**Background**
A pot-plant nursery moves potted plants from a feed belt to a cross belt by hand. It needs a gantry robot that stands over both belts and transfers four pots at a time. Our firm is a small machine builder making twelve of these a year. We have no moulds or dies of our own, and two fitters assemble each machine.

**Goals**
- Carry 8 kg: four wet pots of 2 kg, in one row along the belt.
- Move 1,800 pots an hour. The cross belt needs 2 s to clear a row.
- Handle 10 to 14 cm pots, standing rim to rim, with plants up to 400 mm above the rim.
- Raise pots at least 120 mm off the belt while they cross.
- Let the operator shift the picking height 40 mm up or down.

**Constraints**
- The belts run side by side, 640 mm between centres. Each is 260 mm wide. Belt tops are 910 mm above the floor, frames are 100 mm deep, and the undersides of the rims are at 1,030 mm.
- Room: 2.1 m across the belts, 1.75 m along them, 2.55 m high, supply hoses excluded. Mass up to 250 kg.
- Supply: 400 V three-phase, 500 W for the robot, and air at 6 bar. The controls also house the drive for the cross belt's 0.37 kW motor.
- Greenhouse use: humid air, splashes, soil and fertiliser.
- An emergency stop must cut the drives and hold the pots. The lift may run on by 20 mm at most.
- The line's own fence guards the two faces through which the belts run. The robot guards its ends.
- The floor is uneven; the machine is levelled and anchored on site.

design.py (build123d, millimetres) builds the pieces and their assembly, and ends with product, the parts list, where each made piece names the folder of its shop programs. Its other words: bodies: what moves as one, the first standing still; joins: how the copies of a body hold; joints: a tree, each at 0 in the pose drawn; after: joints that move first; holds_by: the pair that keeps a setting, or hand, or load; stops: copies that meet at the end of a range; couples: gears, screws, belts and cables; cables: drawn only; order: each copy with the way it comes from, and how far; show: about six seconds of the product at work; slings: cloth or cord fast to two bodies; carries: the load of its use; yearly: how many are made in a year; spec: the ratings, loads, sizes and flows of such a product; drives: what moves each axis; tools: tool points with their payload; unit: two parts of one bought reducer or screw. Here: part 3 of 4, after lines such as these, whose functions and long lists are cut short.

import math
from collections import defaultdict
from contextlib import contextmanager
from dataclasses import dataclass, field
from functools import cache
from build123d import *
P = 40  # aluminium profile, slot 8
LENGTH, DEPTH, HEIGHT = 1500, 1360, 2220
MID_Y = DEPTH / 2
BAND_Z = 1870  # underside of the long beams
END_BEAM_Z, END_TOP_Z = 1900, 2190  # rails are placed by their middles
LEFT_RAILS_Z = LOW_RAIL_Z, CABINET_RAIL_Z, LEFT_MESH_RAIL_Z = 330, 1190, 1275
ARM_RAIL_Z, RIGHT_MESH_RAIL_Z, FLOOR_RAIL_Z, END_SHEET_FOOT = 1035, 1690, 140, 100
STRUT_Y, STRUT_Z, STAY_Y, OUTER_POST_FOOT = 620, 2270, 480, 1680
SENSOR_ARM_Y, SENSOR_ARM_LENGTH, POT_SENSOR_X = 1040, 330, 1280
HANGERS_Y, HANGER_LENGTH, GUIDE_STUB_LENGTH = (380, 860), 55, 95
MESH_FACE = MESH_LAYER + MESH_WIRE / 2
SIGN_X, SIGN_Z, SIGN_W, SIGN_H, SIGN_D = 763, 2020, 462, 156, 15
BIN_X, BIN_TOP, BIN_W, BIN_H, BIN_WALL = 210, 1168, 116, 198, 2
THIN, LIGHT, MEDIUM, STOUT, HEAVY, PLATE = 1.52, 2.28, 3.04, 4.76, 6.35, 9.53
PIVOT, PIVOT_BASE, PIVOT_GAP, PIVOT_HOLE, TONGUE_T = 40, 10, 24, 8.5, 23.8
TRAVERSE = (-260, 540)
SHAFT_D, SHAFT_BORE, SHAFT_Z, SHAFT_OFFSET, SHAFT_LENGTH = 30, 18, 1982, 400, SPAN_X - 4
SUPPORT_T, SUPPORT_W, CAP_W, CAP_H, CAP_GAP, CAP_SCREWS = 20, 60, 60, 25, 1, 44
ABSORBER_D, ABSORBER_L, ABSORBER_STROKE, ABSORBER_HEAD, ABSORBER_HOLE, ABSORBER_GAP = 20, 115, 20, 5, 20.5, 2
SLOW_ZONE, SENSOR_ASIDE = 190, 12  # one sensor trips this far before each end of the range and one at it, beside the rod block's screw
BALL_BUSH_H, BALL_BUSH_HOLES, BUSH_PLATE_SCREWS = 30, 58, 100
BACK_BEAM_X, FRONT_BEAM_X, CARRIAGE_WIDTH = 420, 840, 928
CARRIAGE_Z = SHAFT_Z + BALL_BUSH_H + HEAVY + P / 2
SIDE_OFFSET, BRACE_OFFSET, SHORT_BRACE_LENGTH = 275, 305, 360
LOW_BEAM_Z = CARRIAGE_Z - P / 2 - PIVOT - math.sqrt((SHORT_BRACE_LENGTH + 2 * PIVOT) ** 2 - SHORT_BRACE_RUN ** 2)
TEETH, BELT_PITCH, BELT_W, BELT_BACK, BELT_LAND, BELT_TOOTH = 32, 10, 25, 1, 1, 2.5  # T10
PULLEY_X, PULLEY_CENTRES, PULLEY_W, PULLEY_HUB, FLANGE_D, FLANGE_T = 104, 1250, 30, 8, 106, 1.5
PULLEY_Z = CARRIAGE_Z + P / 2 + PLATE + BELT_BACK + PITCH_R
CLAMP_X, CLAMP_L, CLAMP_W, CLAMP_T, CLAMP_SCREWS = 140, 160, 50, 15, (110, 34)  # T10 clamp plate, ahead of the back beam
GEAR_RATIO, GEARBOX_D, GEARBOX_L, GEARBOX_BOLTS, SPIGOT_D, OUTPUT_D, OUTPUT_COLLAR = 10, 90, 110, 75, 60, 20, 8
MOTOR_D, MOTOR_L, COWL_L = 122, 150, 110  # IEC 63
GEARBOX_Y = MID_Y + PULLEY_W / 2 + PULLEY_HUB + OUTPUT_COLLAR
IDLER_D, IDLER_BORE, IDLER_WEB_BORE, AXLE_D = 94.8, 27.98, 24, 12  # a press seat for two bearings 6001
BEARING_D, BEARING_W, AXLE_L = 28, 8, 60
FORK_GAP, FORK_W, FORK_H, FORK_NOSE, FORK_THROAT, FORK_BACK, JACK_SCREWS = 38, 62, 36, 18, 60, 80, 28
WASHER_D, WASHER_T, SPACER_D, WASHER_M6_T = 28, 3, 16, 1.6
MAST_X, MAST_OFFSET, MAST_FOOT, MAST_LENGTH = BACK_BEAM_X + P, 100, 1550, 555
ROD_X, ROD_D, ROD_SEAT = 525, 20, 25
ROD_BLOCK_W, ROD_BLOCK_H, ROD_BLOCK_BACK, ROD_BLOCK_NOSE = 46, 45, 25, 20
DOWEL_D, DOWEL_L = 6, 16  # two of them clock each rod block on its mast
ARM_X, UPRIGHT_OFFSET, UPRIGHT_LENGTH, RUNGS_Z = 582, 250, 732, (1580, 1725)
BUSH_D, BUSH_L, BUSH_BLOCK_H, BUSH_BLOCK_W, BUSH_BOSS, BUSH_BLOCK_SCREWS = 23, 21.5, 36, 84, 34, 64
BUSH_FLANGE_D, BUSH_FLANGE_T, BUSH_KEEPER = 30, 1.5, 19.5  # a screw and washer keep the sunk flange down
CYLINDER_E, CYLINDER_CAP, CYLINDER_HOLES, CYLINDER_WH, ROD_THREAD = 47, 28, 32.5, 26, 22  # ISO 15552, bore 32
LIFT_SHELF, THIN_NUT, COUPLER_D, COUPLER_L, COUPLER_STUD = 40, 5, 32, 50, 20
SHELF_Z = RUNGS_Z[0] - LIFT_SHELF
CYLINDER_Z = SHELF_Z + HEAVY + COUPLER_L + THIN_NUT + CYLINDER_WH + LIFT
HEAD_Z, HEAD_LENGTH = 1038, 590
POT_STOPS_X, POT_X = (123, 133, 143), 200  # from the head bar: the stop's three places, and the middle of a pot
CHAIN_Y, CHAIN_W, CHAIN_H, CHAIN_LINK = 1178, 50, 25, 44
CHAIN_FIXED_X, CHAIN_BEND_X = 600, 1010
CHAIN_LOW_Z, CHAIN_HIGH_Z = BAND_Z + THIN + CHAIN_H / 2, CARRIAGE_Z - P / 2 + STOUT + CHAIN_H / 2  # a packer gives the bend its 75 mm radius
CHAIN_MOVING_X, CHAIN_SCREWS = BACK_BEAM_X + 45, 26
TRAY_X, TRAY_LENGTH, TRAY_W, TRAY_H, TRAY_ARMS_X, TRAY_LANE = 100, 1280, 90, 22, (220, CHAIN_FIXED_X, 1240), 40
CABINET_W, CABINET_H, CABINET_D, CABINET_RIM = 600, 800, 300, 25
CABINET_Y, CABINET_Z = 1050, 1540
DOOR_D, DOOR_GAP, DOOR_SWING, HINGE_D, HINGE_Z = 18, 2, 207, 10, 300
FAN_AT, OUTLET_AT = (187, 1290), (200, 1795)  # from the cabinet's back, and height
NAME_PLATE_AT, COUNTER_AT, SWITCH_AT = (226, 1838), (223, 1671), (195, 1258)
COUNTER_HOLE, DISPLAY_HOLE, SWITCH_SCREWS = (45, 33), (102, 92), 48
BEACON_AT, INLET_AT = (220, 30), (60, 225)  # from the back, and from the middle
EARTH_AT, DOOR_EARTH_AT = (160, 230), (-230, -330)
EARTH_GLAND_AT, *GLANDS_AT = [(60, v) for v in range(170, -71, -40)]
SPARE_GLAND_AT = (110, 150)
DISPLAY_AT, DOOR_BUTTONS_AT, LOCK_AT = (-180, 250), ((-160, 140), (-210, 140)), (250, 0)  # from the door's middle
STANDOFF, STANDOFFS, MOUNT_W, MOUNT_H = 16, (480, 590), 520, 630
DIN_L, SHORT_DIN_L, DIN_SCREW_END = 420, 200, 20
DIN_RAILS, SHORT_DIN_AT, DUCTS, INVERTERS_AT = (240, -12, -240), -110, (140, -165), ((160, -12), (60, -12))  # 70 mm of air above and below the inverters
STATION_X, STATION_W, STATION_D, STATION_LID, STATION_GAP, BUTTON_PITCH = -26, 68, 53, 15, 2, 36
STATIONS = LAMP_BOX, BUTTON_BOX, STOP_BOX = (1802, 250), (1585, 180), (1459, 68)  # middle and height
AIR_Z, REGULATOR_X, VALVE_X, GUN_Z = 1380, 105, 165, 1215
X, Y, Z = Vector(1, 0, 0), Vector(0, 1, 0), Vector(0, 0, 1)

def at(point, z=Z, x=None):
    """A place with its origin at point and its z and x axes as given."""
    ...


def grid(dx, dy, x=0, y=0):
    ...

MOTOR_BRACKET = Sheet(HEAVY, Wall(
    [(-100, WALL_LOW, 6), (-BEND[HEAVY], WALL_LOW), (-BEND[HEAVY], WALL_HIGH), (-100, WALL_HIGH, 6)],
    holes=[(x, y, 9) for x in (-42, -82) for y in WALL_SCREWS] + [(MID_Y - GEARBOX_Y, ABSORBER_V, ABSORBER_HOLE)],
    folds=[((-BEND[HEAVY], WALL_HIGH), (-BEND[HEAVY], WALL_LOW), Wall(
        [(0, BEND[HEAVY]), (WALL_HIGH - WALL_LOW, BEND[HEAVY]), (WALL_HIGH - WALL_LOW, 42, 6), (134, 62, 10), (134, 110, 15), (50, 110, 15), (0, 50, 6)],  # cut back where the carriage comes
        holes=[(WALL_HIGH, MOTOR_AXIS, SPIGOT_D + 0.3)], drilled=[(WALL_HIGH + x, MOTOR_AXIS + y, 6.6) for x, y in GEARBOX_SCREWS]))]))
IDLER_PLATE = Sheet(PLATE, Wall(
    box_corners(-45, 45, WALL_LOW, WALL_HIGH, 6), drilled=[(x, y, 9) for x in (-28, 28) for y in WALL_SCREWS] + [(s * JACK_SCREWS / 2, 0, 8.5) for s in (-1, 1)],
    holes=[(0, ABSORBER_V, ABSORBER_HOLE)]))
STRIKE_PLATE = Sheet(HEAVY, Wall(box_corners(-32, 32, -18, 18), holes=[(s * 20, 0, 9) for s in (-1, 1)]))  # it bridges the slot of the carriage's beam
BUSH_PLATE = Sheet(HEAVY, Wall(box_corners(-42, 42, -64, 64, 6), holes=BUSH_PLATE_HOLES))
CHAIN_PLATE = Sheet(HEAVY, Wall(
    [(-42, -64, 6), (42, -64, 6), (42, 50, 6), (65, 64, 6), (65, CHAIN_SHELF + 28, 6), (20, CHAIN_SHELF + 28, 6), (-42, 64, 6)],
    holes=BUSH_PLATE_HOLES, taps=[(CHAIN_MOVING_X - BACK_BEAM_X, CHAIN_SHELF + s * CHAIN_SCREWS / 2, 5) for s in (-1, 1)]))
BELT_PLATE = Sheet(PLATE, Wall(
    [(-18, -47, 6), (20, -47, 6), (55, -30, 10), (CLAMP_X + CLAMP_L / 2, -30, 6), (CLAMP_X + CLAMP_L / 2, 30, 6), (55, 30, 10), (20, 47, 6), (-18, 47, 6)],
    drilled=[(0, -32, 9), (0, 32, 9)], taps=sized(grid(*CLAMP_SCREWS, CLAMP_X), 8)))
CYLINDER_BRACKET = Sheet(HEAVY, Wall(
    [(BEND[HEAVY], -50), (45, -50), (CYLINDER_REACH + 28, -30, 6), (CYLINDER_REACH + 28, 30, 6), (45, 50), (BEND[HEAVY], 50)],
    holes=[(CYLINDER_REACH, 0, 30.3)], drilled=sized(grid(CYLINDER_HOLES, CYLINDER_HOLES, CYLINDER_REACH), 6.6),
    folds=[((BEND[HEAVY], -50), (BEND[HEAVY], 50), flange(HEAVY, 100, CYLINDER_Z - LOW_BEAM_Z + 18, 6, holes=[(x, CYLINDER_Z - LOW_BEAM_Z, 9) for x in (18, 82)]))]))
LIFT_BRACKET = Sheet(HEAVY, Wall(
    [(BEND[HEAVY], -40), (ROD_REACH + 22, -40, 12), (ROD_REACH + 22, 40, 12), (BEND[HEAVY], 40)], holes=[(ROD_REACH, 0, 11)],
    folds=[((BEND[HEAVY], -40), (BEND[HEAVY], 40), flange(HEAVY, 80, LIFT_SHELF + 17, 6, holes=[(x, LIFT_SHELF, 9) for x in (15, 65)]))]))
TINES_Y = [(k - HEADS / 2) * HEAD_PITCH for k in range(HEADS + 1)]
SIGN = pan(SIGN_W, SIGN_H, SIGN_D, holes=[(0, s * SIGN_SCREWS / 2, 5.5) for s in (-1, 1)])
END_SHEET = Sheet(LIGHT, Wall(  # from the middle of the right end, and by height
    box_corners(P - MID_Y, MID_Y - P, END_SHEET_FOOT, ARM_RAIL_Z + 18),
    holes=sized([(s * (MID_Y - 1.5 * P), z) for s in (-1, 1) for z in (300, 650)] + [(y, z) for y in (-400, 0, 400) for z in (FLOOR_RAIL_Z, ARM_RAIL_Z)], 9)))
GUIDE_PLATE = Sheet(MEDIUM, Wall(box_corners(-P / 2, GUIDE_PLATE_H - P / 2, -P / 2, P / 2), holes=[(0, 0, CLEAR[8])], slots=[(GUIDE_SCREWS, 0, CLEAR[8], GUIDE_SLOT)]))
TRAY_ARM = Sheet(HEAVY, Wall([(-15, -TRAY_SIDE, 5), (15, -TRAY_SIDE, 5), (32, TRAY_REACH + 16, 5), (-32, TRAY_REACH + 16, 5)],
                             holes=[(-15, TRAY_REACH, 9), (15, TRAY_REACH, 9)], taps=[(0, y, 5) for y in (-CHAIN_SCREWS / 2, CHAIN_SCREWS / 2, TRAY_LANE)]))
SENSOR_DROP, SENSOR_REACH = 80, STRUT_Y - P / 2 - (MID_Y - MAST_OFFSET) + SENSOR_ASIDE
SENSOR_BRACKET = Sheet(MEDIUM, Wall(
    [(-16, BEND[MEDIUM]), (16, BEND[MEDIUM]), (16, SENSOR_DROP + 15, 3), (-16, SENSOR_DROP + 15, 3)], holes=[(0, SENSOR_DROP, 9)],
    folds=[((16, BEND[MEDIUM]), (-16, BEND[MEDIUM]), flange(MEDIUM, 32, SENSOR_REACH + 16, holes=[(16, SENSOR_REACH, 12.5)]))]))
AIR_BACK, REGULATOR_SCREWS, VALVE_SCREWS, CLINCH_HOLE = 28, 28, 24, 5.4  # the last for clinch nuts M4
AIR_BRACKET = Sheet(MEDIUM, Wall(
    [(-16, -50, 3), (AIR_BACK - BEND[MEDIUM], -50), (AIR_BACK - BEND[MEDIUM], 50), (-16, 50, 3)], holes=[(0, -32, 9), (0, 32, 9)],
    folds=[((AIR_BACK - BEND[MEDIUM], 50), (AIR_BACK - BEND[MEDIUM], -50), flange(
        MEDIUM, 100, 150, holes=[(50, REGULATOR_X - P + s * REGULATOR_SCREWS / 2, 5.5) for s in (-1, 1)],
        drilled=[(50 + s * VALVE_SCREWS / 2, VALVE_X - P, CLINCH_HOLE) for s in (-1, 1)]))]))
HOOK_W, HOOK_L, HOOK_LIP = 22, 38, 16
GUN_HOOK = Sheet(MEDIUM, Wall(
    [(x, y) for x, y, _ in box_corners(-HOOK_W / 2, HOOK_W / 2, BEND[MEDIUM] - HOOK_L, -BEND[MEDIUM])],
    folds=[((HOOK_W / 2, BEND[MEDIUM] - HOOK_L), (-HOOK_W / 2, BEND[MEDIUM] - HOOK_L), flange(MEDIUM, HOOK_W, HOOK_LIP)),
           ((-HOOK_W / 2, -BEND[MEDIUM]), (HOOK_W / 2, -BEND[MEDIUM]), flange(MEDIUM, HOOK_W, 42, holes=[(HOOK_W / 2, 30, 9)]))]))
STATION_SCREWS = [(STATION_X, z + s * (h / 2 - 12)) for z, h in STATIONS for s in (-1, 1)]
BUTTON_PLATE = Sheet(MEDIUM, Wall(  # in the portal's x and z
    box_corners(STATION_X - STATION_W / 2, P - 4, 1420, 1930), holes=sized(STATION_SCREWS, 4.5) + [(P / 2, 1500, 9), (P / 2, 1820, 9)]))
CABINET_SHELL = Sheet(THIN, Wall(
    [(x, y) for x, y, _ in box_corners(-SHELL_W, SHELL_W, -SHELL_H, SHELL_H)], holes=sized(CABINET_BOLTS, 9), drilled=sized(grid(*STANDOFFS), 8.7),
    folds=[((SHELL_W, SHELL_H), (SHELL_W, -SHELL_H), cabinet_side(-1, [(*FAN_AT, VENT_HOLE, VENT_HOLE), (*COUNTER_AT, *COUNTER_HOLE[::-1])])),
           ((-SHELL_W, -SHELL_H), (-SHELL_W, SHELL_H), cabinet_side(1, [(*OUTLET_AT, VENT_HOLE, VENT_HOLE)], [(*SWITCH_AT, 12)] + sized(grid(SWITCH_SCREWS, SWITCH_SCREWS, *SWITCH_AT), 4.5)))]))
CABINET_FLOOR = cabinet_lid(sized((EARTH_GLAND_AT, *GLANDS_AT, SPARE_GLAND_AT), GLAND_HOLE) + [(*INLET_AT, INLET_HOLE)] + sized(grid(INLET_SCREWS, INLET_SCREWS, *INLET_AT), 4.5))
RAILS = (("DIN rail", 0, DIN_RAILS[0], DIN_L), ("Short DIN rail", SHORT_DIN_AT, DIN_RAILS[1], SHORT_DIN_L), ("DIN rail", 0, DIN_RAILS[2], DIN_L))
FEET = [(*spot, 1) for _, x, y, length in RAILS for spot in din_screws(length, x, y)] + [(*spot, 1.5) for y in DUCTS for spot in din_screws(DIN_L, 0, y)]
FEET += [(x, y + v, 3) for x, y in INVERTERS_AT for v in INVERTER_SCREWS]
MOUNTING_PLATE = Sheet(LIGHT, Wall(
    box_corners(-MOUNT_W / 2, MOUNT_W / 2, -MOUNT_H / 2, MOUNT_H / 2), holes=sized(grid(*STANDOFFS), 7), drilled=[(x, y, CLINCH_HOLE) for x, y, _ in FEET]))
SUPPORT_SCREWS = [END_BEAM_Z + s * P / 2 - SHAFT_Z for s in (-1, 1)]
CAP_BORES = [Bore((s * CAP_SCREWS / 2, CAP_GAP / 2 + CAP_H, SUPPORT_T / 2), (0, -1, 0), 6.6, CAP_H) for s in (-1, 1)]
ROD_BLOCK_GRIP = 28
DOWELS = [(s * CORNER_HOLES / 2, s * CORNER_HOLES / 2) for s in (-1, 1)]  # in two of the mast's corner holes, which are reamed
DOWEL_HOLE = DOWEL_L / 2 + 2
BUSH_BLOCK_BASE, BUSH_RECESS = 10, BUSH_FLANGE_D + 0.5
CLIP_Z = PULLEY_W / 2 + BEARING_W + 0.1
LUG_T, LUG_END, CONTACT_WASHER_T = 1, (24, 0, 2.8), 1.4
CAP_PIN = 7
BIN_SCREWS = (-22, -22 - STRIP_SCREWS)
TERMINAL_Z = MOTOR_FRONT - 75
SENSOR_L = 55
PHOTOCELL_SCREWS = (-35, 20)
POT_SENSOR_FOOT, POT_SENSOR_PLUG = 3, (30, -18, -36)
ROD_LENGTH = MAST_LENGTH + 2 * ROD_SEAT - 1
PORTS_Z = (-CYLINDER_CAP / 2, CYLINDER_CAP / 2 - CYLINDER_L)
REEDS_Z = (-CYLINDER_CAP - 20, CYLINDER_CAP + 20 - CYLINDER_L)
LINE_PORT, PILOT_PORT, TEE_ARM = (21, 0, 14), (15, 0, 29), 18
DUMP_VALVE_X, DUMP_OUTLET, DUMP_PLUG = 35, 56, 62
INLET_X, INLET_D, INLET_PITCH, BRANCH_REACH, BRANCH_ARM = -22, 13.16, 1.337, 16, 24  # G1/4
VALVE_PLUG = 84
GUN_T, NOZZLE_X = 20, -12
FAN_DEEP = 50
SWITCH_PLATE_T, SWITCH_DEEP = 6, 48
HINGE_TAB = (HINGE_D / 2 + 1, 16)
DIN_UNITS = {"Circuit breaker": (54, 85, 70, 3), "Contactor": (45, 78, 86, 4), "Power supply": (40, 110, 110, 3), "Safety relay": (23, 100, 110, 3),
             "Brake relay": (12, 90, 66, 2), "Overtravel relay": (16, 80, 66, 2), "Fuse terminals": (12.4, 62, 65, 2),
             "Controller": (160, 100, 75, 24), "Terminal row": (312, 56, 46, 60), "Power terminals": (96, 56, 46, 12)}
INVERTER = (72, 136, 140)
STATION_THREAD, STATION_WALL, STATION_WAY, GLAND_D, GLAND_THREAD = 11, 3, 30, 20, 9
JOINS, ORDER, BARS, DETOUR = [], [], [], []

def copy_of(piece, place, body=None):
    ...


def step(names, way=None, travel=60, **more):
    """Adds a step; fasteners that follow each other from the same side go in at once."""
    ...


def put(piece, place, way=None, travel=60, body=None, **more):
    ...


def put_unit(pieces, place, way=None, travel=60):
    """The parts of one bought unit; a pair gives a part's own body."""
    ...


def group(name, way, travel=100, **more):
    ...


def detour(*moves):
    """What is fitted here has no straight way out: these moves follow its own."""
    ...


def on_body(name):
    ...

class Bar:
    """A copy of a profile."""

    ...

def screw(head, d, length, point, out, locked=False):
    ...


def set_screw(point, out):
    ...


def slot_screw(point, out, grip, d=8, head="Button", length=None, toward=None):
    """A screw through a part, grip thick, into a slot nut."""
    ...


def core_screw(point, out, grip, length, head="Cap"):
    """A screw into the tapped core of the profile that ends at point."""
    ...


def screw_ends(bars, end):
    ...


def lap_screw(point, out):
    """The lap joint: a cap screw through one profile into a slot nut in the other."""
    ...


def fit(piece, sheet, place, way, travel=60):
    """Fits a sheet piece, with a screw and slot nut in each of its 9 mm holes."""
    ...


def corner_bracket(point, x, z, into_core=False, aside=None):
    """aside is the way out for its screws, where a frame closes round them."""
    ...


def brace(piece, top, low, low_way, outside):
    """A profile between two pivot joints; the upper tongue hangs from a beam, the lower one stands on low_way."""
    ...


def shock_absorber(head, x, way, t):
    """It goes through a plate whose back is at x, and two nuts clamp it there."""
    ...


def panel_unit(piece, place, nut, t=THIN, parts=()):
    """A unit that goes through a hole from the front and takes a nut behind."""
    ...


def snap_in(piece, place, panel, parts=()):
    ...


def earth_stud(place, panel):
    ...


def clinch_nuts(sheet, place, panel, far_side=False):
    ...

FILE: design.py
screw_ends([Bar("Sensor arm", (LENGTH - P, SENSOR_ARM_Y, ARM_RAIL_Z), -X, -X)], 0)
PHOTOCELL = Vector(LENGTH - P - 72, SENSOR_ARM_Y, ARM_RAIL_Z + P / 2)
put("Photocell", Pos(PHOTOCELL), Z)
for x in PHOTOCELL_SCREWS:
    slot_screw(PHOTOCELL + X * x, Z, 15, 6)
POT_SENSOR = Pos(POT_SENSOR_X, SENSOR_ARM_Y, ARM_RAIL_Z - P / 2)
put("Pot sensor", POT_SENSOR, -Z)
slot_screw(POT_SENSOR.position, -Z, POT_SENSOR_FOOT, 6)
HANGER_X, GUIDE_Z = LENGTH - 1.5 * P, ARM_RAIL_Z - HANGER_LENGTH
GUIDE_X = HANGER_X + 30 - GUIDE_STUB_LENGTH
for y in HANGERS_Y:  # the stubs slide under their hangers, and bring the guide 20 mm nearer for small pots
    Bar("Guide hanger", (HANGER_X, y, GUIDE_Z + P / 2), Z, -X)
    lap_screw(Vector(LENGTH - P, y, ARM_RAIL_Z), -X)
    Bar("Guide stub", (GUIDE_X, y, GUIDE_Z), X, -Z)
    fit("Guide plate", GUIDE_PLATE, at((HANGER_X, y + P / 2, GUIDE_Z), Y, Z), Y)  # its slot and the hanger's let the guide down as far as the tines are set down
put("Pot guide", at((GUIDE_X, HANGERS_Y[0], GUIDE_Z), -X, Y), -X)
for y in HANGERS_Y:
    core_screw(Vector(GUIDE_X, y, GUIDE_Z), -X, HEAVY, 25, "Sunk")
fit("End sheet", END_SHEET, at((LENGTH, MID_Y, 0), X), X)  # it closes the right end under the removable panel

# Tray of the energy chain
with detour(-Y * 250):
    for x in TRAY_ARMS_X:
        fit("Tray arm", TRAY_ARM, Pos(x, CHAIN_Y, BAND_Z - TRAY_ARM.t), -Z, 10)
put("Chain tray", Pos(TRAY_X, CHAIN_Y, BAND_Z), Z, 400)
for x in TRAY_ARMS_X:
    screw("Button", 5, 10, Vector(x, CHAIN_Y + TRAY_LANE, BAND_Z + THIN), Z, locked=True)

# Shaft supports
SHAFTS_Y = (MID_Y - SHAFT_OFFSET, MID_Y + SHAFT_OFFSET)
SUPPORTS = [at((x, y, SHAFT_Z), way, Z.cross(way)) for x, way in ((P, X), (LENGTH - P, -X)) for y in SHAFTS_Y]
for place in SUPPORTS:
    way = Plane(place).z_dir
    put("Shaft support", place, way)
    for z in SUPPORT_SCREWS:
        slot_screw(place.position + Z * z, way, SUPPORT_T, head="Cap")

# Carriage and lift, built on the bench and lowered in with the shafts
MASTS_Y = (MID_Y - MAST_OFFSET, MID_Y + MAST_OFFSET)
BACK_FACE, RUNG_FACE, DECK_Z = BACK_BEAM_X + P / 2, ARM_X - P / 2, CARRIAGE_Z + P / 2
CYLINDER = at((ROD_X, MID_Y, CYLINDER_Z), -Z, -X)
CHECK_VALVES = [at((CYLINDER * Pos(0, CYLINDER_E / 2, z)).position, Y, -X) for z in PORTS_Z]  # the rod side's, then the cap side's
REEDS = [at((CYLINDER * Pos(0, CYLINDER_E / 2 - 5.5, z)).position, Y, Z) for z in REEDS_Z]
LINE_ENDS, PILOT_ENDS = ([(valve * Pos(port)).position for valve in CHECK_VALVES] for port in (LINE_PORT, PILOT_PORT))
LINES_X = BACK_BEAM_X - P / 2 - 6  # tubes and leads are tied one above the other to the back beam
PILOT_TEES = [at((LINES_X, PILOT_ENDS[0].Y, SHAFT_Z - 50), -X, Y), at((MAST_X, LINE_ENDS[1].Y, LINE_ENDS[1].Z), Z, Y)]
with group("carriage", Z, 1400), on_body("carriage"):
    Bar("Carriage back beam", (BACK_BEAM_X, MID_Y - CARRIAGE_WIDTH / 2, CARRIAGE_Z), Y)
    bars = [Bar("Carriage side", (BACK_FACE, MID_Y + s * SIDE_OFFSET, CARRIAGE_Z), X, X) for s in (-1, 1)]
    screw_ends(bars, 0)
    Bar("Carriage front beam", (FRONT_BEAM_X, MID_Y - CARRIAGE_WIDTH / 2, CARRIAGE_Z), Y, X)
    screw_ends(bars, 1)
    for x, way in ((BACK_BEAM_X - P / 2, -X), (FRONT_BEAM_X + P / 2, X)):
        fit("Strike plate", STRIKE_PLATE, at((x, MID_Y, CARRIAGE_Z), way), way)
    masts = []
    for y in MASTS_Y:
        masts.append(Bar("Mast", (MAST_X, y, MAST_FOOT), Z, X))
        lap_screw(Vector(BACK_FACE, y, CARRIAGE_Z), X)
    Bar("Carriage low beam", (BACK_BEAM_X, MID_Y - BRACE_OFFSET - P / 2, LOW_BEAM_Z), Y, -X)
    for y in MASTS_Y:
        lap_screw(Vector(BACK_FACE, y, LOW_BEAM_Z), X)
    for s in (-1, 1):
        y = MID_Y + s * BRACE_OFFSET
        brace("Short brace", Vector(FRONT_BEAM_X, y, CARRIAGE_Z - P / 2 - PIVOT), Vector(BACK_FACE + PIVOT, y, LOW_BEAM_Z), X, Y * s)
    for x, y in ((x, y) for x in (BACK_BEAM_X, FRONT_BEAM_X) for y in SHAFTS_Y):
        piece, sheet = ("Chain plate", CHAIN_PLATE) if (x, y) == (BACK_BEAM_X, SHAFTS_Y[1]) else ("Bush plate", BUSH_PLATE)
        place = Pos(x, y, SHAFT_Z + BALL_BUSH_H)
        fit(piece, sheet, place, -Z)
        put("Ball bush", at(place.position, -Z, Y), -Z)
        for point, _ in sheet.seats(place, 8.5):
            screw("Button", 8, 20, point + Z * HEAVY, Z, locked=True)
    fit("Belt plate", BELT_PLATE, Pos(BACK_BEAM_X, MID_Y, DECK_Z), Z)
    with group("cylinder", X):
        place = at((BACK_FACE, MID_Y, CYLINDER_Z), -Z, X)
        put("Cylinder bracket", place)
        # The switches come with the cylinder, each clamped in its slot by a grub screw that isn't drawn
        step([copy_of("Cylinder body", CYLINDER), copy_of("Cylinder rod", CYLINDER, "slide")] + [copy_of("Reed switch", spot) for spot in REEDS], Z, 220)
        for point, _ in CYLINDER_BRACKET.seats(place, 6.6):
            screw("Cap", 6, 16, point - Z * HEAVY, -Z, locked=True)
        for valve in CHECK_VALVES:
            put("Check valve", valve, Y)
        put("Rod lock nut", Pos(ROD_X, MID_Y, SHELF_Z + HEAVY + COUPLER_L), -Z, 30, "slide")
        put("Rod coupler", Pos(ROD_X, MID_Y, SHELF_Z + HEAVY), -Z, 30, "slide")
    for point, through in CYLINDER_BRACKET.seats(place, 9):
        slot_screw(point, through, HEAVY)
    for tee, way in zip(PILOT_TEES, (-X, -Z)):
        put("Pilot tee", tee, way)
    with group("lift slide", None, path=[[0, 0, -25], [120, 0, 0]]), on_body("slide"):
        head_bar = Bar("Head bar", (ARM_X, MID_Y - HEAD_LENGTH / 2, HEAD_Z), Y)
        Bar("Upright", (ARM_X, MID_Y - UPRIGHT_OFFSET, HEAD_Z + P / 2), Z, Z)
        Bar("Upright", (ARM_X, MID_Y + UPRIGHT_OFFSET, HEAD_Z + P / 2), Z, Z, wide=-X)
        for z in RUNGS_Z:
            Bar("Rung", (ARM_X, MID_Y - UPRIGHT_OFFSET + P / 2, z), Y, X)
        for inward in (Y, -Y):  # the uprights slide on the rungs' brackets, which sets the tines 45 mm higher or lower for other pots
            face = Vector(ARM_X, MID_Y) - inward * (UPRIGHT_OFFSET - P / 2)
            corner_bracket(face + Z * (HEAD_Z + P / 2), inward, Z, aside=X * 60)
            for z in RUNGS_Z:
                corner_bracket(face + Z * (z - P / 2), inward, -Z, aside=X * 60)
        for end, way in ((head_bar.start, -Y), (head_bar.end, Y)):
            head_bar.drill(end, -way, CAP_PIN, 12, "ream")
            JOINS.append([put("End cap", at(end, way), way), head_bar.name, "press"])
        TINE_Z = HEAD_Z - P / 2 - PLATE
        for y in TINES_Y:  # they slide in the bar's slot
            put("Tine", Pos(ARM_X, MID_Y + y, TINE_Z), -Z)
            put("Washer M6", at((ARM_X, MID_Y + y, TINE_Z), -Z), -Z)
            slot_screw(Vector(ARM_X, MID_Y + y, HEAD_Z - P / 2), -Z, PLATE + WASHER_M6_T, 6)
        put("Pot stop", at((ARM_X + POT_STOPS_X[0], MID_Y, TINE_Z), -Z, Y), -Z)
        for y in TINES_Y:
            screw("Button", 5, 12, Vector(ARM_X + POT_STOPS_X[0], MID_Y + y, TINE_Z - MEDIUM), -Z, locked=True)
        for y, z in ((y, z) for y in MASTS_Y for z in RUNGS_Z):
            with group(f"bush block at {y:.0f} {z}", -X):
                block = put("Bush block", Pos(ROD_X, y, z - BUSH_BLOCK_H / 2))
                top = Vector(ROD_X, y, z + BUSH_BLOCK_H / 2)
                JOINS.append([put("Lift bush", Pos(top - Z * BUSH_FLANGE_T), Z), block, "press"])
                put("Washer M6", Pos(top + X * BUSH_KEEPER), Z)
                screw("Button", 6, 12, top + X * BUSH_KEEPER + Z * WASHER_M6_T, Z, locked=True)
            for s in (-1, 1):
                slot_screw(Vector(RUNG_FACE, y + s * BUSH_BLOCK_SCREWS / 2, z), -X, BUSH_BLOCK_BASE, head="Cap", toward=Y * math.copysign(1, y - MID_Y))
        fit("Lift bracket", LIFT_BRACKET, at((RUNG_FACE, MID_Y, SHELF_Z), Z, -X), -X)
    put("Rod nut", at((ROD_X, MID_Y, SHELF_Z), -Z), -Z, 20, "slide")
    for mast, y in zip(masts, MASTS_Y):  # the rear mast and its bush blocks are tightened last, once the slide has been run from end to end
        for end, way in ((MAST_FOOT, -Z), (MAST_FOOT + MAST_LENGTH, Z)):
            if way == Z:
                put("Lift rod", Pos(ROD_X, y, MAST_FOOT - ROD_SEAT), Z, ROD_LENGTH + 20)
            place = at(Vector(MAST_X, y, end) + way * ROD_BLOCK_H, -way, X)
            with group(f"rod block at {y:.0f} {end}", way):
                block = put("Rod block", place)
                for u, v in DOWELS:
                    JOINS.append([put("Dowel", place * Pos(u, v, ROD_BLOCK_H - DOWEL_L / 2), -way, 20), block, "press"])
                    mast.drill((place * Pos(u, v, ROD_BLOCK_H)).position, -way, DOWEL_D, DOWEL_HOLE, "ream")
            core_screw(Vector(MAST_X, y, end), way, ROD_BLOCK_GRIP, 50)
        for z in (MAST_FOOT - ROD_SEAT / 2, MAST_FOOT + MAST_LENGTH + ROD_SEAT / 2):
            set_screw(Vector(ROD_X + ROD_D / 2 + 10, y, z), X)
    shafts = [put("Guide shaft", at(((LENGTH - SHAFT_LENGTH) / 2, y, SHAFT_Z), X), X, SHAFT_LENGTH, "frame") for y in SHAFTS_Y]
for k, place in enumerate(SUPPORTS):
    cap = put("Shaft cap", place, Z)
    for bore in CAP_BORES:
        screw("Cap", 6, 40, (place * Pos(bore.start)).position, Z)
    JOINS += [[cap, shafts[k % 2], "clamp"]]

# Traverse drive
GEARMOTOR = at((PULLEY_X, GEARBOX_Y, PULLEY_Z), -Y, X)
IDLER = Vector(PULLEY_X + PULLEY_CENTRES, MID_Y, PULLEY_Z)
with group("gearmotor", X):
    place = at((P, GEARBOX_Y, PULLEY_Z), X, Y)
    put("Motor bracket", place)
    put_unit(["Gearbox housing", ("Gearbox output", "drive pulley"), "Motor housing", "Motor stator", ("Motor rotor", "rotor"), "Motor brake", "Motor encoder", "Motor cowl"], GEARMOTOR, Y)
    for point, _ in MOTOR_BRACKET.seats(place, 6.6):
        screw("Cap", 6, 16, point - Y * HEAVY, -Y, locked=True)
    shock_absorber(BACK_BEAM_X - P / 2 - HEAVY + TRAVERSE[0] - ABSORBER_GAP, P, X, HEAVY)
with detour(X * 10, -Y * 150):
    for point, through in MOTOR_BRACKET.seats(place, 9):
        slot_screw(point, through, HEAVY)
with on_body("drive pulley"):
    pulley_face = GEARMOTOR * Pos(0, 0, OUTPUT_COLLAR + PULLEY_HUB + PULLEY_W)
    put("Drive pulley", GEARMOTOR * Pos(0, 0, OUTPUT_COLLAR), -Y)
    put("Pulley washer", pulley_face, -Y)
    screw("Cap", 6, 16, pulley_face.position - Y * WASHER_T, -Y, locked=True)
with group("idler", -X):
    put("Idler fork", Pos(IDLER - Z * FORK_H / 2))
    with group("idler wheel", -X, 90):
        wheel = put("Idler wheel", at(IDLER - Y * PULLEY_W / 2, Y), body="idler")
        for y in (-BEARING_W, 0):
            inner, outer = put_unit(["Idler bearing inner ring", ("Idler bearing outer ring", "idler")], at(IDLER + Y * y, Y), Y, 40)
            JOINS.append([outer, wheel, "press"])
        put("Idler circlip", at(IDLER + Y * (CLIP_Z - PULLEY_W / 2), Y), Y, 20, "idler")
        for way in (-Y, Y):
            put("Idler spacer", at(IDLER + way * BEARING_W, way), way)
    put("Idler axle", at(IDLER - Y * AXLE_L / 2, Y), -Y, 70)
    set_screw(IDLER + Y * (FORK_W + FORK_GAP) / 4 + Z * (AXLE_D / 2 + 10), Z)
    place = at((LENGTH - P - PLATE, MID_Y, PULLEY_Z), X, Y)
    with group("idler plate", X):
        put("Idler plate", place)
        for s in (-1, 1):
            point = place.position + Y * s * JACK_SCREWS / 2
            screw("Hex", 8, 40, point + X * PLATE, X)  # jack screws: 8 mm of take-up
            put("Nut M8", at(point, -X), -X)
        shock_absorber(FRONT_BEAM_X + P / 2 + HEAVY + TRAVERSE[1] + ABSORBER_GAP, LENGTH - P, -X, PLATE)
with detour(-X * 10, -Y * 150):
    for point, _ in IDLER_PLATE.seats(place, 9):
        slot_screw(point + X * PLATE, -X, PLATE)
put("Belt", at((PULLEY_X, MID_Y, PULLEY_Z), -Y, X), in_place="threaded")  # one end goes through the idler's fork, the other round the drive pulley
with on_body("carriage"):
    CLAMP = Vector(BACK_BEAM_X + CLAMP_X, MID_Y, DECK_Z + PLATE + BELT_BACK + BELT_LAND)
    put("Belt clamp", Pos(CLAMP), path=[[0, 0, 10], [0, 0, 20]])
    for x, y in grid(*CLAMP_SCREWS):
        screw("Cap", 8, 25, CLAMP + Vector(x, y, CLAMP_T), Z, locked=True)

# The strut that takes the belt's pull, and the end sensors on it
strut_posts = (("Left strut post", -P / 2, STRUT_Y, END_BEAM_Z, -X, (END_BEAM_Z + P / 2, END_TOP_Z)),
               ("Right strut post", LENGTH + P / 2, STRUT_Y, RIGHT_MESH_RAIL_Z - P / 2, X, (RIGHT_MESH_RAIL_Z, END_BEAM_Z + P / 2, END_TOP_Z)),
               ("Stay post", LENGTH + P / 2, STAY_Y, RIGHT_MESH_RAIL_Z - P / 2, X, (RIGHT_MESH_RAIL_Z, END_BEAM_Z + P / 2, END_TOP_Z)))
for piece, x, y, foot, out, heights in strut_posts:
    Bar(piece, (x, y, foot), Z, out)
    for z in heights:
        lap_screw(Vector(x, y, z) - out * P / 2, out)
strut = Bar("Strut", (0, STRUT_Y, STRUT_Z), X, Z)
for end in (0, 1):
    screw_ends([strut], end)
END_SENSORS = [(piece, Vector(x, MASTS_Y[0] - SENSOR_ASIDE, MAST_FOOT + MAST_LENGTH + ROD_BLOCK_H + 3)) for piece, early in (("Inductive sensor", SLOW_ZONE), ("Overtravel sensor", 0))
               for x in (MAST_X - ROD_BLOCK_BACK + TRAVERSE[0] + early, ROD_X + ROD_BLOCK_NOSE + TRAVERSE[1] - early)]
for piece, face in END_SENSORS:
    shelf = Vector(face.X, face.Y, STRUT_Z - SENSOR_DROP)
    fit("Sensor bracket", SENSOR_BRACKET, at((face.X, STRUT_Y - P / 2, shelf.Z), -Y, X), -Y)
    put(piece, Pos(face), Z)
    put("Sensor nut", Pos(shelf + Z * MEDIUM), Z)
    put("Sensor nut", at(shelf, -Z), -Z, 40)

# Energy chain
put("Chain packer", Pos(CHAIN_MOVING_X, CHAIN_Y, CARRIAGE_Z - P / 2), Z, body="carriage")
put("Energy chain", Pos(0, CHAIN_Y, 0), Z, 400)
for x, z, length, body in ((CHAIN_FIXED_X, CHAIN_LOW_Z, 10, "frame"), (CHAIN_MOVING_X, CHAIN_HIGH_Z, 14, "carriage")):
    with on_body(body):
        for s in (-1, 1):
            screw("Button", 5, length, Vector(x, CHAIN_Y + s * CHAIN_SCREWS / 2, z - CHAIN_H / 2 + 2.5), Z, locked=True)

# Air
place = at((P, 1.5 * P, AIR_Z), X, Y)
with group("air bracket", None, path=[[10, 0, 0], [0, 150, 0]]):
    clinch_nuts(AIR_BRACKET, place, put("Air bracket", place), far_side=True)
for point, through in AIR_BRACKET.seats(place, 9):
    slot_screw(point, through, MEDIUM)
AIR_Y = 1.5 * P + AIR_BACK
REGULATOR = at((REGULATOR_X, AIR_Y - MEDIUM, AIR_Z), -Y, X)
SUPPLY_TEE = at((REGULATOR * Pos(INLET_X, 0, 20)).position, -X, -Y)
with group("regulator", None, path=[[0, -3, 0], [140, 0, 0], [0, 200, 0]]):
    put("Filter regulator", REGULATOR)
    put("Pressure gauge", REGULATOR * Pos(0, 0, 40), -Y)
    put("Supply tee", SUPPLY_TEE, -X)
for point, _ in AIR_BRACKET.seats(place, 5.5):
    screw("Button", 5, 12, point, Y)
put("Solenoid valve", at((VALVE_X, AIR_Y, AIR_Z), Y, -X), Y)
for point, _ in AIR_BRACKET.seats(place, CLINCH_HOLE):
    screw("Cap", 4, 25, point + Y * 18, Y)
hook = fit("Gun hook", GUN_HOOK, Pos(P / 2, 0, GUN_Z), -Y)
GUN = at((P / 2, -8, GUN_Z + GUN_HOOK.t), -Y, X)
with group("blow gun", None, path=[[0, 0, HOOK_LIP], [0, -60, 0]]):
    gun = put("Blow gun", GUN)
    JOINS += [[put("Gun nozzle", GUN, Z), gun, "press"], [gun, hook, "rests"]]

# Sign and bin, clamped to the front mesh
MESH_FRONT, MESH_REAR = P / 2 - MESH_FACE, P / 2 + MESH_FACE
place = at((SIGN_X, MESH_FRONT - SIGN_D, SIGN_Z), Y, X)
put("Mesh strip", at((SIGN_X, MESH_REAR, SIGN_Z), Y, X), path=[[0, 6, 0], [0, 0, 20], [0, 60, 0]])
for point, _ in SIGN.seats(place, 5.5):
    put("Sign spacer", at(point + Y * THIN, Y), -Y)
put("Sign", place, -Y)
for point, _ in SIGN.seats(place, 5.5):
    screw("Button", 5, 30, point, -Y)
put("Mesh strip", at((BIN_X, MESH_REAR, BIN_TOP + sum(BIN_SCREWS) / 2), Y, X), path=[[0, 6, 0], [0, 0, -130], [0, 120, 0]])
for z in BIN_SCREWS:
    put("Mesh spacer", at((BIN_X, MESH_FRONT, BIN_TOP + z), Y), -Y)
put("Bin", Pos(BIN_X, MESH_FRONT, BIN_TOP), -Y)
with detour(-Y * 30):
    for z in BIN_SCREWS:
        screw("Button", 5, 16, Vector(BIN_X, MESH_FRONT - BIN_WALL, BIN_TOP + z), -Y)

# Cabinet
SHELL = at((0, CABINET_Y, CABINET_Z), -X, -Y)
ROOF, FLOOR = (at((0, CABINET_Y, CABINET_Z + s * CABINET_H / 2), Z * -s, -X) for s in (1, -1))
MOUNT = SHELL * Pos(0, 0, STANDOFF + LIGHT)
FRONT_WALL, REAR_WALL, DOOR_X = CABINET_Y - CABINET_W / 2, CABINET_Y + CABINET_W / 2, -CABINET_D - DOOR_GAP - DOOR_D
DOOR = at((DOOR_X, CABINET_Y, CABINET_Z), X, Y)
HINGES = [Pos(HINGE_D / 2 - 1 - CABINET_D, FRONT_WALL - HINGE_TAB[0], CABINET_Z + s * HINGE_Z) for s in (-1, 1)]
on_front = lambda deep, z: at((-deep, FRONT_WALL, z), -Y, X)
on_rear = lambda deep, z: at((-deep, REAR_WALL, z), Y, -X)
on_door = lambda u, v: at((DOOR_X, CABINET_Y + u, CABINET_Z + v), -X, -Y)
LOCK = on_door(*LOCK_AT)
SHELL_EARTH, DOOR_EARTH = FLOOR * Pos(*EARTH_AT, THIN) * Rot(0, 0, -90), DOOR * Pos(*DOOR_EARTH_AT, THIN) * Rot(0, 0, 90)
FRAME_EARTH = at((P / 2, FRONT_WALL + 60, CABINET_RAIL_Z - P / 2), -Z, Y)
DIN_ROWS = {"Circuit breaker": [(-150, 0), (-92, 0)], "Contactor": [(-30, 0), (20, 0)], "Power supply": [(85, 0)], "Safety relay": [(135, 0)], "Brake relay": [(160, 0)],
            "Overtravel relay": [(180, 0)], "Fuse terminals": [(198, 0)], "Controller": [(SHORT_DIN_AT, 1)], "Terminal row": [(-54, 2)], "Power terminals": [(160, 2)]}
GLAND_KINDS = ("Cable gland", "Cable gland", "Cable gland", "Multiple gland", "Multiple gland", "Multiple gland", "Cable gland", "Blanking plug")
MAIN_SWITCH = on_rear(*SWITCH_AT)
with group("cabinet", -X):
    shell = put("Cabinet shell", SHELL)
    roof, floor = put("Cabinet roof", ROOF, Z), put("Cabinet floor", FLOOR, -Z)
    JOINS += [[roof, shell, "weld"], [floor, shell, "weld"]]  # TIG seams all round, at the rims too
    JOINS += [[put("Hinge lower half", place, -Y), shell, "weld"] for place in HINGES]
    earth_stud(SHELL_EARTH, floor)
    for x, y in grid(*STANDOFFS):
        JOINS.append([put("Standoff", SHELL * Pos(x, y, 0), -X, 30), shell, "press"])  # clinched, before the powder coat
    with group("mounting plate", -X, 340):
        place = MOUNT * Pos(0, 0, -LIGHT)
        clinch_nuts(MOUNTING_PLATE, place, put("Mounting plate", place))
        rails = [put(piece, MOUNT * Pos(x, y, 0), -X) for piece, x, y, _ in RAILS]
        for y in DUCTS:
            put("Wire duct", MOUNT * Pos(0, y, 0), -X)
        for x, y in INVERTERS_AT:
            put("Inverter", MOUNT * Pos(x, y, 0), -X)
        for foot in FEET:
            screw("Button", 4, 8, (MOUNT * Pos(foot)).position, -X)
        for piece, spots in DIN_ROWS.items():
            JOINS += [[put(piece, MOUNT * Pos(x, DIN_RAILS[row], 0), -X), rails[row], "snap"] for x, row in spots]
    for x, y in grid(*STANDOFFS):
        screw("Button", 6, 16, (MOUNT * Pos(x, y, 0)).position, -X)
    for piece, (u, v) in zip(GLAND_KINDS, (EARTH_GLAND_AT, *GLANDS_AT, SPARE_GLAND_AT)):
        panel_unit(piece, FLOOR * Pos(u, v, 0) * Rot(180, 0, 0), "Gland nut")
    put("Mains inlet", FLOOR * Pos(*INLET_AT, 0) * Rot(180, 0, 0), -Z)
    with detour(Z * 30, -X * 320):
        for point, _ in CABINET_FLOOR.seats(FLOOR, 4.5):
            screw("Button", 4, 10, point + Z * THIN, Z)
    panel_unit("Beacon base", ROOF * Pos(*BEACON_AT, 0) * Rot(180, 0, 0), "Panel nut", parts=["Beacon lens"])
    snap_in("Filter fan", on_front(*FAN_AT), shell)
    snap_in("Outlet filter", on_rear(*OUTLET_AT), shell)
    snap_in("Hour counter", on_front(*COUNTER_AT), shell)
    JOINS.append([put("Name plate", on_front(*NAME_PLATE_AT), -Y), shell, "glue"])
    put("Main switch body", MAIN_SWITCH, -Y)
    put_unit(["Main switch plate", ("Main switch knob", "main switch")], MAIN_SWITCH, Y)
    for x, y in grid(SWITCH_SCREWS, SWITCH_SCREWS):
        screw("Button", 4, 16, (MAIN_SWITCH * Pos(x, y, SWITCH_PLATE_T)).position, Y)
for point, _ in CABINET_SHELL.seats(SHELL, 9):
    slot_screw(point, -X, THIN)
with detour(-Z * 90, -X * 400):
    put("Contact washer", FRAME_EARTH, -Z, 20)
    put("Earth lug", FRAME_EARTH * Pos(0, 0, CONTACT_WASHER_T), -Z, 20)
    slot_screw(FRAME_EARTH.position, -Z, CONTACT_WASHER_T + LUG_T, 6, length=12)
with group("door", None, path=[[0, 0, 20], [0, -16, 0], [-80, 0, 0]]), on_body("door"):
    door = put("Cabinet door", DOOR)
    JOINS += [[put("Hinge upper half", place, -Y), door, "weld"] for place in HINGES]
    earth_stud(DOOR_EARTH, door)
    JOINS.append([put("Door gasket", DOOR * Pos(0, 0, THIN), X), door, "glue"])
    snap_in("Display", on_door(*DISPLAY_AT), door, ["Display screen"])
    for piece, spot in zip(("Start button", "Stop button"), DOOR_BUTTONS_AT):
        panel_unit(piece, on_door(*spot), "Panel nut")
    panel_unit("Lock housing", LOCK, "Panel nut", parts=[("Lock handle", "lock")])
    put("Lock cam", LOCK, X, 20, "lock")

# Button strip at the rear corner
STATION_WAY_AT = Vector(STATION_X, DEPTH + MEDIUM + STATION_WAY)
with group("button strip", Y):
    put("Button plate", at((0, DEPTH + MEDIUM, 0), -Y, X))
    fronts = (["Station lamp"] * 6, ["Station button", "Station stop button", "Station reset button", "Station button"], ["Emergency stop button"])
    with group("stations", Y):
        for box, (z, height), parts in zip(("Lamp box", "Button box", "Emergency stop box"), STATIONS, fronts):
            place = at((STATION_X, DEPTH + MEDIUM, z), Y, -X)
            step([copy_of(box, place)] + [copy_of(piece, place * Pos(0, ((len(parts) - 1) / 2 - k) * BUTTON_PITCH, STATION_D)) for k, piece in enumerate(parts)], -Z)
            bottom = STATION_WAY_AT + Z * (z - height / 2)
            if (z, height) == STOP_BOX:
                put("Cable gland", at(bottom, -Z), -Z)
            else:
                put("Station coupling", Pos(bottom - Z * STATION_GAP / 2), -Z)
    for x, z in STATION_SCREWS:
        screw("Button", 4, 12, Vector(x, DEPTH, z), -Y)
for point, _ in BUTTON_PLATE.seats(at((0, DEPTH + MEDIUM, 0), -Y, X), 9):
    slot_screw(point - Y * MEDIUM, Y, MEDIUM)


def tidy(steps):
    """Profiles that carry no slot nuts need no group."""
    out, alone = [], {}
    for s in steps:
        if "group" in s:
            inner = tidy(s["steps"])
            if len(inner) == 1:
                alone["@" + s["group"]] = inner[0]["put"]
            else:
                out.append({"group": s["group"], "steps": inner})
        elif s["put"]:
            out.append({**s, "put": alone.get(s["put"][0], s["put"])})
    return out


# ---------------------------------------------------------------- cables and hoses

def cable(d, finish, through):
    return {"d": d, "finish": finish, "through": [[b, [round(v, 1) for v in p], [round(v, 3) for v in way.normalized()]] for b, p, way in through]}


def lead(d, finish, *corners, body="frame", tight=False):
    """A cable along straight runs, with round bends at the corners; (body, point) moves the rest onto that body. Tight bends have three diameters' radius."""
    points, bodies = [], []
    for corner in corners:
        body, corner = corner if isinstance(corner, tuple) and isinstance(corner[0], str) else (body, corner)
        points.append(Vector(corner))
        bodies.append(body)
    through = [(bodies[0], points[0], points[1] - points[0])]
    for k in range(1, len(points) - 1):
        before, after = points[k] - points[k - 1], points[k + 1] - points[k]
        r = min(3 * d if tight else 6 * d + 12, 0.48 * before.length, 0.48 * after.length)
        through += [(bodies[k], points[k] - before.normalized() * r, before), (bodies[k], points[k] + after.normalized() * r, after)]
    return cable(d, finish, through + [(bodies[-1], points[-1], points[-1] - points[-2])])


def panel(u, v, w=28):
    """A point over the mounting plate."""
    return (MOUNT * Pos(u, v, w)).position


def edge(piece, side, u, k=0):
    """The terminal side of a unit on the rail: 1 is its top."""
    return panel(u, DIN_RAILS[DIN_ROWS[piece][k][1]] + side * DIN_UNITS[piece][1] / 2)


def inverter(k, side, du=0):
    return panel(INVERTERS_AT[k][0] + du, INVERTERS_AT[k][1] + side * INVERTER[1] / 2, 55)


def wire(finish, start, end, *ducts, side=None, d=5):
    """Cabinet wiring: from a terminal into a duct, down beside the rails if it changes ducts, and out to the other terminal."""
    runs = [panel(CABINET_Y - start.Y, ducts[0])] + [panel(side, v) for v in ducts if side] + [Vector(end.X, end.Y, CABINET_Z + ducts[-1])]
    return lead(d, finish, start, *runs, end, tight=True)


def from_gland(k, sag, du=0):
    """From the terminals straight down through a gland, to the bottom of the slack loop under the cabinet."""
    deep, u = GLANDS_AT[k]
    start = panel(u + du, DIN_RAILS[2] - DIN_UNITS["Terminal row"][1] / 2, deep - STANDOFF - LIGHT - 6)
    return [start, Vector(-deep, start.Y, start.Z - 50), Vector(-deep, start.Y, sag)]


def through_chain(dy, lane):
    """Up the left end, along the tray, round the chain's bend and out to a lane on the carriage's back beam."""
    y, r = CHAIN_Y + dy, (CHAIN_HIGH_Z - CHAIN_LOW_Z) / 2
    bend = [(CHAIN_BEND_X + r * u, y, CHAIN_LOW_Z + r * (1 + v)) for u, v in ((0.41, -1), (1, -0.41), (1, 0.41), (0.41, 1))]
    return [(RISER_X + 16, y, CHAIN_LOW_Z), *bend, ("carriage", (CHAIN_MOVING_X - 20, y, CHAIN_HIGH_Z)), (LINES_X, y, CARRIAGE_Z + lane)]


def air_tube(valve_z, dy, lane, *last):
    return lead(6, TUBE, (VALVE_X - 27, AIR_Y + 9, valve_z), (RISER_X + 16, AIR_Y + 9, valve_z), (RISER_X + 16, CHAIN_Y + dy, valve_z),
                *through_chain(dy, lane), (LINES_X, Vector(last[0]).Y, CARRIAGE_Z + lane), *last)


def pilot_tube(tee, *last):
    return lead(4, TUBE, (tee * Pos(0, 0, 8 - TEE_ARM)).position, *last, Vector(last[-1]) + X * (PILOT_ENDS[0].X + 3 - Vector(last[-1]).X), body="carriage")


def reed_lead(du, dy, lane, reach, switch):
    face = (switch * Pos(0, 0, 5)).position
    y = face.Y + reach
    return lead(3, GREY, *from_gland(4, 760, du), (RISER_X + 16, CHAIN_Y + dy, 760), *through_chain(dy, lane),
                (LINES_X, y, CARRIAGE_Z + lane), (LINES_X, y, face.Z), (ROD_X, y, face.Z), face)


def motor_cable(d, k, y, dx):
    x, z = PULLEY_X + dx, PULLEY_Z + MOTOR_D / 2 + 22
    return lead(d, GREY, *from_gland(k, 980), (RISER_X, y, 980), (RISER_X, y, z), (x, y - 70, z), (x, GEARBOX_Y - TERMINAL_Z + 54, z))


def sensor_lead(face, du):
    y, z = STRUT_Y - 36 + du, STRUT_Z - 18
    return lead(3, GREY, *from_gland(3, 480, du), (RISER_X, y, 620), (RISER_X, y, z), (face.X, y, z), (face.X, face.Y, z - 25), face + Z * SENSOR_L)


def coil_lead(du, plug, way):
    """To the plug of a valve's coil, which faces up or down."""
    x, over = RISER_X + 30 + 1.5 * du, Vector(plug) + way * 48
    return lead(3.5, GREY, *from_gland(2, 880, du), (x, 400, 880), (x, 160, over.Z), over, plug)


def photocell_lead(du, *last):
    """Up the rear left leg, along the long beam and down the rear right leg."""
    x, y, z = RISER_X + 2 * du, DEPTH - 2 * P - 6, END_BEAM_Z + 2 * du
    return lead(3, BLACK, *from_gland(4, 700, du), (x, y, 700), (x, y, z), (LENGTH - P - 8 - du, y, z), (LENGTH - P - 8 - du, y, Vector(last[0]).Z), *last)


def into_lug(place):
    return [(place * Pos(LUG_END) * Pos(35, 0, 0)).position, (place * Pos(LUG_END)).position]


def coiled_hose():
    """From the supply tee through the mesh, down the coil and up to the blow gun."""
    grip = (GUN * Pos(11, -150, GUN_T / 2)).position
    stations = [(BRANCH + Z * 8, Z), (BRANCH + Z * 40, Z), ((1.5 * P, P / 2, AIR_Z + 80), -Y)]
    for k in range(4 * COIL_TURNS + 1):
        turn = Rot(0, 0, 90 * k)
        stations.append((Vector(COIL_X - COIL_LEAN * k / 4, COIL_Y, AIR_Z + 10 - COIL_PITCH * k / 4) + (turn * Pos(-COIL_R, 0, 0)).position, (turn * Pos(0, -2 * math.pi * COIL_R, -COIL_PITCH)).position))
    stations += [((grip.X - 20, COIL_Y - 30, grip.Z - 60), Vector(-1, 1, -1)), (grip, Z)]
    return cable(8, "#1f3f9e plastic", [("frame", Vector(p), way) for p, way in stations])


RISER_X, GREY, BLACK, TUBE, EARTH, CONTROL = P + 12, "grey rubber", "black rubber", "#2f8fd0 plastic", "#7fae2a plastic", "#24459a plastic"
COIL_X, COIL_Y, COIL_R, COIL_TURNS, COIL_PITCH, COIL_LEAN = 124, -60, 44, 9, 40, 5
TOP_DUCT, LOW_DUCT = DUCTS
OVER_RAILS, BESIDE_RAILS = MOUNT_H / 2 + 10, DIN_L / 2 + 40
INLET = (FLOOR * Pos(*INLET_AT, 22)).position
SWITCH = (MAIN_SWITCH * Pos(0, 0, -35)).position
FAN, COUNTER = (on_front(*FAN_AT) * Pos(0, 0, -FAN_DEEP)).position, (on_front(*COUNTER_AT) * Pos(0, 0, -35)).position
BEACON = (ROOF * Pos(*BEACON_AT, 4)).position
BRANCH = (SUPPLY_TEE * Pos(0, 0, BRANCH_REACH)).position
SLACK_X, SLACK_Y, SLACK_Z = LENGTH - P - 6.5, 713, (1198, 1160)


def into_station(box, way):
    """From the boxes' cable way onto the terminals on the floor of a box; way is 1 from below and -1 from above."""
    middle = STATION_WAY_AT + Z * box[0]
    return [middle - Z * way * 14, middle + Vector(way * 12, -18, way * 14)]


def door_lead(terminal, spot, deep):
    """Over to the hinge side, where it twists along a long upright run, and on to a unit in the door."""
    end, corner = (on_door(*spot) * Pos(0, 0, -deep)).position, Vector(60 - CABINET_D, FRONT_WALL + 45, CABINET_Z + LOW_DUCT)
    return lead(4, CONTROL, edge("Controller", -1, terminal), panel(terminal, LOW_DUCT), panel(BESIDE_RAILS + 10, LOW_DUCT), corner,
                ("door", (corner.X, corner.Y, end.Z)), (corner.X, end.Y, end.Z), end, tight=True)


# Electrics
# 400 V, three phases and earth, 16 A: CEE inlet > main switch > breaker 1 (6 A) > contactors 1 and 2 in series > both inverters (1.2 A, 1.8 A peak).
# 24 V, 5 A: breaker 2 > power supply > safety relay and controller, whose short-circuit-proof outputs feed display, beacon, hour counter, lamps and valves.
# Fuse 1 (1 A) feeds sensors, reed switches, encoder, buttons and fan at the terminal row, and fuse 2 (2 A) the brake. The supply's case and its 0 V are earthed.
# Traverse motor (0.8 A): inverter 1 > power terminals > screened 4 x 1.5 through gland 2. Its ramps are set to 1.5 m/s2, so that the pots ride upright.
# Inverter 2 ends on the power terminals, and the line's ready signals on the terminal row; the blanked hole is for the conveyor's cable.
# Brake (24 V, 0.9 A): fuse 2 > an auxiliary contact of each contactor > brake relay (solid-state, with varistor, worked by the controller) > terminal row.
# It shares a screened cable with the encoder (counter input), through gland 3.
# Both coils of the lift valve, and the soft-start and dump valve (3 W each): controller outputs behind the safety relay's instant contacts, through gland 4.
# Home and slow-down sensors (gland 5): controller inputs.
# The controller remembers, also while it is off, that the carriage has passed a slow-down sensor, and keeps it on the ramp down to that end.
# Overtravel sensors (NC, in series, gland 5) hold the overtravel relay, with one contact in the contactors' coil lead, behind the safety relay, and one on a controller input.
# To drive off, a controller output holds that relay in while the reset button is pressed.
# Emergency stop (2 NC), buttons and lamps of the strip: gland 7. The stop drops the safety relay. Its instant contacts cut
# the controller outputs for the valves and for the inverters' run signals, so that both motors ramp down. After 0.6 s its delayed contacts take both inverters' torque off
# and open both contactors, so that the brake closes; until then the controller holds it open. The contactors' mirror contacts lie in the relay's reset lead. The lift valve centres and vents both pilot lines, and the check valves shut the air in on both sides.
# Terminal row, one core a clamp: brake 2, encoder 4, valves 6, end sensors 12, reed switches 4, stop 4, buttons 5, lamps 7, fan 2, ready signals 4, spare 4.
# Power terminals: each motor 3 and earth; earths of the inlet, the cabinet, its door and the portal, and in their upper clamps those of the power supply and of 0 V.
# Between their ends, cables and tubes are tied to the profiles and the mesh; the ties are left out
CABLES = [
    lead(9, BLACK, INLET, INLET + Z * 70, (SWITCH.X, INLET.Y + 90, INLET.Z + 45), SWITCH - Z * 95, SWITCH - Z * 29),
    lead(9, BLACK, SWITCH + Z * 29, SWITCH + Z * 200, panel(-BESIDE_RAILS - 20, 0), panel(-BESIDE_RAILS - 20, OVER_RAILS + 15), panel(-160, OVER_RAILS + 15), edge("Circuit breaker", 1, -160)),
    wire(BLACK, edge("Circuit breaker", 1, -135), edge("Circuit breaker", 1, -92), OVER_RAILS),
    wire(BLACK, edge("Circuit breaker", -1, -160), edge("Contactor", -1, -40), TOP_DUCT),
    wire(BLACK, edge("Contactor", 1, -40), edge("Contactor", 1, 10), OVER_RAILS),
    *[wire(BLACK, edge("Contactor", -1, 0), inverter(k, 1), TOP_DUCT) for k in (0, 1)],
    *[wire(BLACK, inverter(k, -1), edge("Power terminals", 1, u), LOW_DUCT, d=6) for k, u in enumerate((120, 140))],
    wire(BLACK, edge("Circuit breaker", -1, -100), edge("Power supply", -1, 80), TOP_DUCT),
    wire(CONTROL, edge("Power supply", 1, 95), edge("Safety relay", 1, 130), OVER_RAILS, d=4),
    wire(CONTROL, edge("Power supply", -1, 100), edge("Controller", 1, -40), TOP_DUCT, d=4),
    wire(CONTROL, edge("Power supply", -1, 100), edge("Fuse terminals", -1, 198), TOP_DUCT, d=3),
    wire(CONTROL, edge("Fuse terminals", 1, 201), edge("Terminal row", 1, 60), OVER_RAILS, LOW_DUCT, side=BESIDE_RAILS - 10, d=3),
    wire(CONTROL, edge("Power supply", -1, 100), edge("Terminal row", 1, 100), TOP_DUCT, LOW_DUCT, side=BESIDE_RAILS, d=4),  # 0 V
    # the stop circuit: its inputs, the contactors' coils and mirror contacts, the inverters' torque-off inputs, and the valves' supply
    *[wire(CONTROL, edge(piece, -1, u), edge("Terminal row", 1, way), TOP_DUCT, LOW_DUCT, side=BESIDE_RAILS + 10, d=4)
      for piece, u, way in (("Safety relay", 140, -60), ("Overtravel relay", 180, 20), ("Brake relay", 160, 80))],
    wire(CONTROL, edge("Safety relay", 1, 140), edge("Overtravel relay", 1, 180), OVER_RAILS, d=3),
    *[wire(CONTROL, edge(piece, -1, u), edge("Contactor", -1, coil), TOP_DUCT, d=3) for piece, u in (("Overtravel relay", 180), ("Safety relay", 140)) for coil in (-20, 20)],
    *[wire(CONTROL, edge("Safety relay", -1, 140), inverter(k, 1, -20), TOP_DUCT, d=3) for k in (0, 1)],
    wire(CONTROL, edge("Safety relay", -1, 140), edge("Controller", 1, -60), TOP_DUCT, d=3),
    wire(CONTROL, edge("Overtravel relay", -1, 180), edge("Controller", 1, -160), TOP_DUCT, d=4),
    # the brake's feed through both contactors, and its signal
    wire(CONTROL, edge("Fuse terminals", 1, 195), edge("Contactor", 1, -15), OVER_RAILS + 5, d=3),
    wire(CONTROL, edge("Contactor", -1, -20), edge("Contactor", -1, 40), TOP_DUCT, d=3),
    wire(CONTROL, edge("Contactor", 1, 35), edge("Brake relay", 1, 160), OVER_RAILS + 10, d=3),
    wire(CONTROL, edge("Controller", 1, -80), edge("Brake relay", -1, 160), TOP_DUCT, d=3),
    wire(CONTROL, edge("Controller", -1, -160), edge("Terminal row", 1, -100), LOW_DUCT, d=7),
    *[wire(CONTROL, edge("Controller", 1, -100), inverter(k, 1, 20), TOP_DUCT, d=4) for k in (0, 1)],
    lead(4, CONTROL, edge("Terminal row", -1, 100), panel(100, -310), (FAN.X, FAN.Y + 60, FAN.Z - 60), FAN + Y * 30, FAN),
    lead(4, CONTROL, edge("Controller", 1, -120), panel(-120, TOP_DUCT), panel(BESIDE_RAILS + 10, TOP_DUCT), COUNTER + Y * 30, COUNTER, tight=True),
    lead(4, CONTROL, edge("Controller", 1, -140), panel(-140, TOP_DUCT), panel(-140, TOP_DUCT, 150), BEACON - Z * 80, BEACON),
    door_lead(-80, DISPLAY_AT, 40),
    *[door_lead(u, spot, 45) for u, spot in zip((-60, -40), DOOR_BUTTONS_AT)],
    lead(4, EARTH, INLET + Y * 12, INLET + Y * 12 + Z * 60, panel(204, -310), edge("Power terminals", -1, 204)),
    wire(EARTH, edge("Power supply", -1, 80), edge("Power terminals", 1, 200), TOP_DUCT, LOW_DUCT, side=BESIDE_RAILS - 5, d=3),
    wire(EARTH, edge("Terminal row", 1, 100), edge("Power terminals", 1, 180), LOW_DUCT, d=3),
    lead(4, EARTH, edge("Power terminals", -1, 188), panel(188, -310), panel(150, -330, 90), *into_lug(SHELL_EARTH * Pos(0, 0, 3))),
    lead(4, EARTH, edge("Power terminals", -1, 196), panel(196, -315), panel(220, -300, 110), (40 - CABINET_D, FRONT_WALL + 70, CABINET_Z - 160),
         ("door", DOOR_EARTH.position + X * 35 + Z * 120), *into_lug(DOOR_EARTH * Pos(0, 0, 3))),
    lead(6, EARTH, edge("Power terminals", -1, EARTH_GLAND_AT[1]), (FLOOR * Pos(*EARTH_GLAND_AT, 75)).position, (FLOOR * Pos(*EARTH_GLAND_AT, -80)).position,
         (P / 2, CABINET_Y - EARTH_GLAND_AT[1], CABINET_Z - CABINET_H / 2 - 80), *into_lug(FRAME_EARTH * Pos(0, 0, CONTACT_WASHER_T))),
    motor_cable(10, 0, SHAFTS_Y[1] + 72, 18),
    motor_cable(8, 1, SHAFTS_Y[1] + 56, -18),
    *[coil_lead(du, (VALVE_X, AIR_Y + 10, AIR_Z + s * VALVE_PLUG), Z * s) for du, s in ((0, 1), (4, -1))],
    coil_lead(-4, (REGULATOR_X + DUMP_VALVE_X, BRANCH.Y, AIR_Z + DUMP_PLUG), Z),
    *[sensor_lead(face, du) for (_, face), du in zip(END_SENSORS, (-1.5, 1.5, -4.5, 4.5))],
    reed_lead(-4.5, 8, -10, 48, REEDS[0]),
    reed_lead(4.5, 14, -5, 42, REEDS[1]),
    photocell_lead(-1.5, *[(SLACK_X, SLACK_Y, z) for z in SLACK_Z], (PHOTOCELL.X + 55, PHOTOCELL.Y, SLACK_Z[1]), PHOTOCELL + X * 55 + Z * 26),
    photocell_lead(1.5, POT_SENSOR.position + Vector(POT_SENSOR_PLUG) + X * 130, POT_SENSOR.position + Vector(POT_SENSOR_PLUG)),
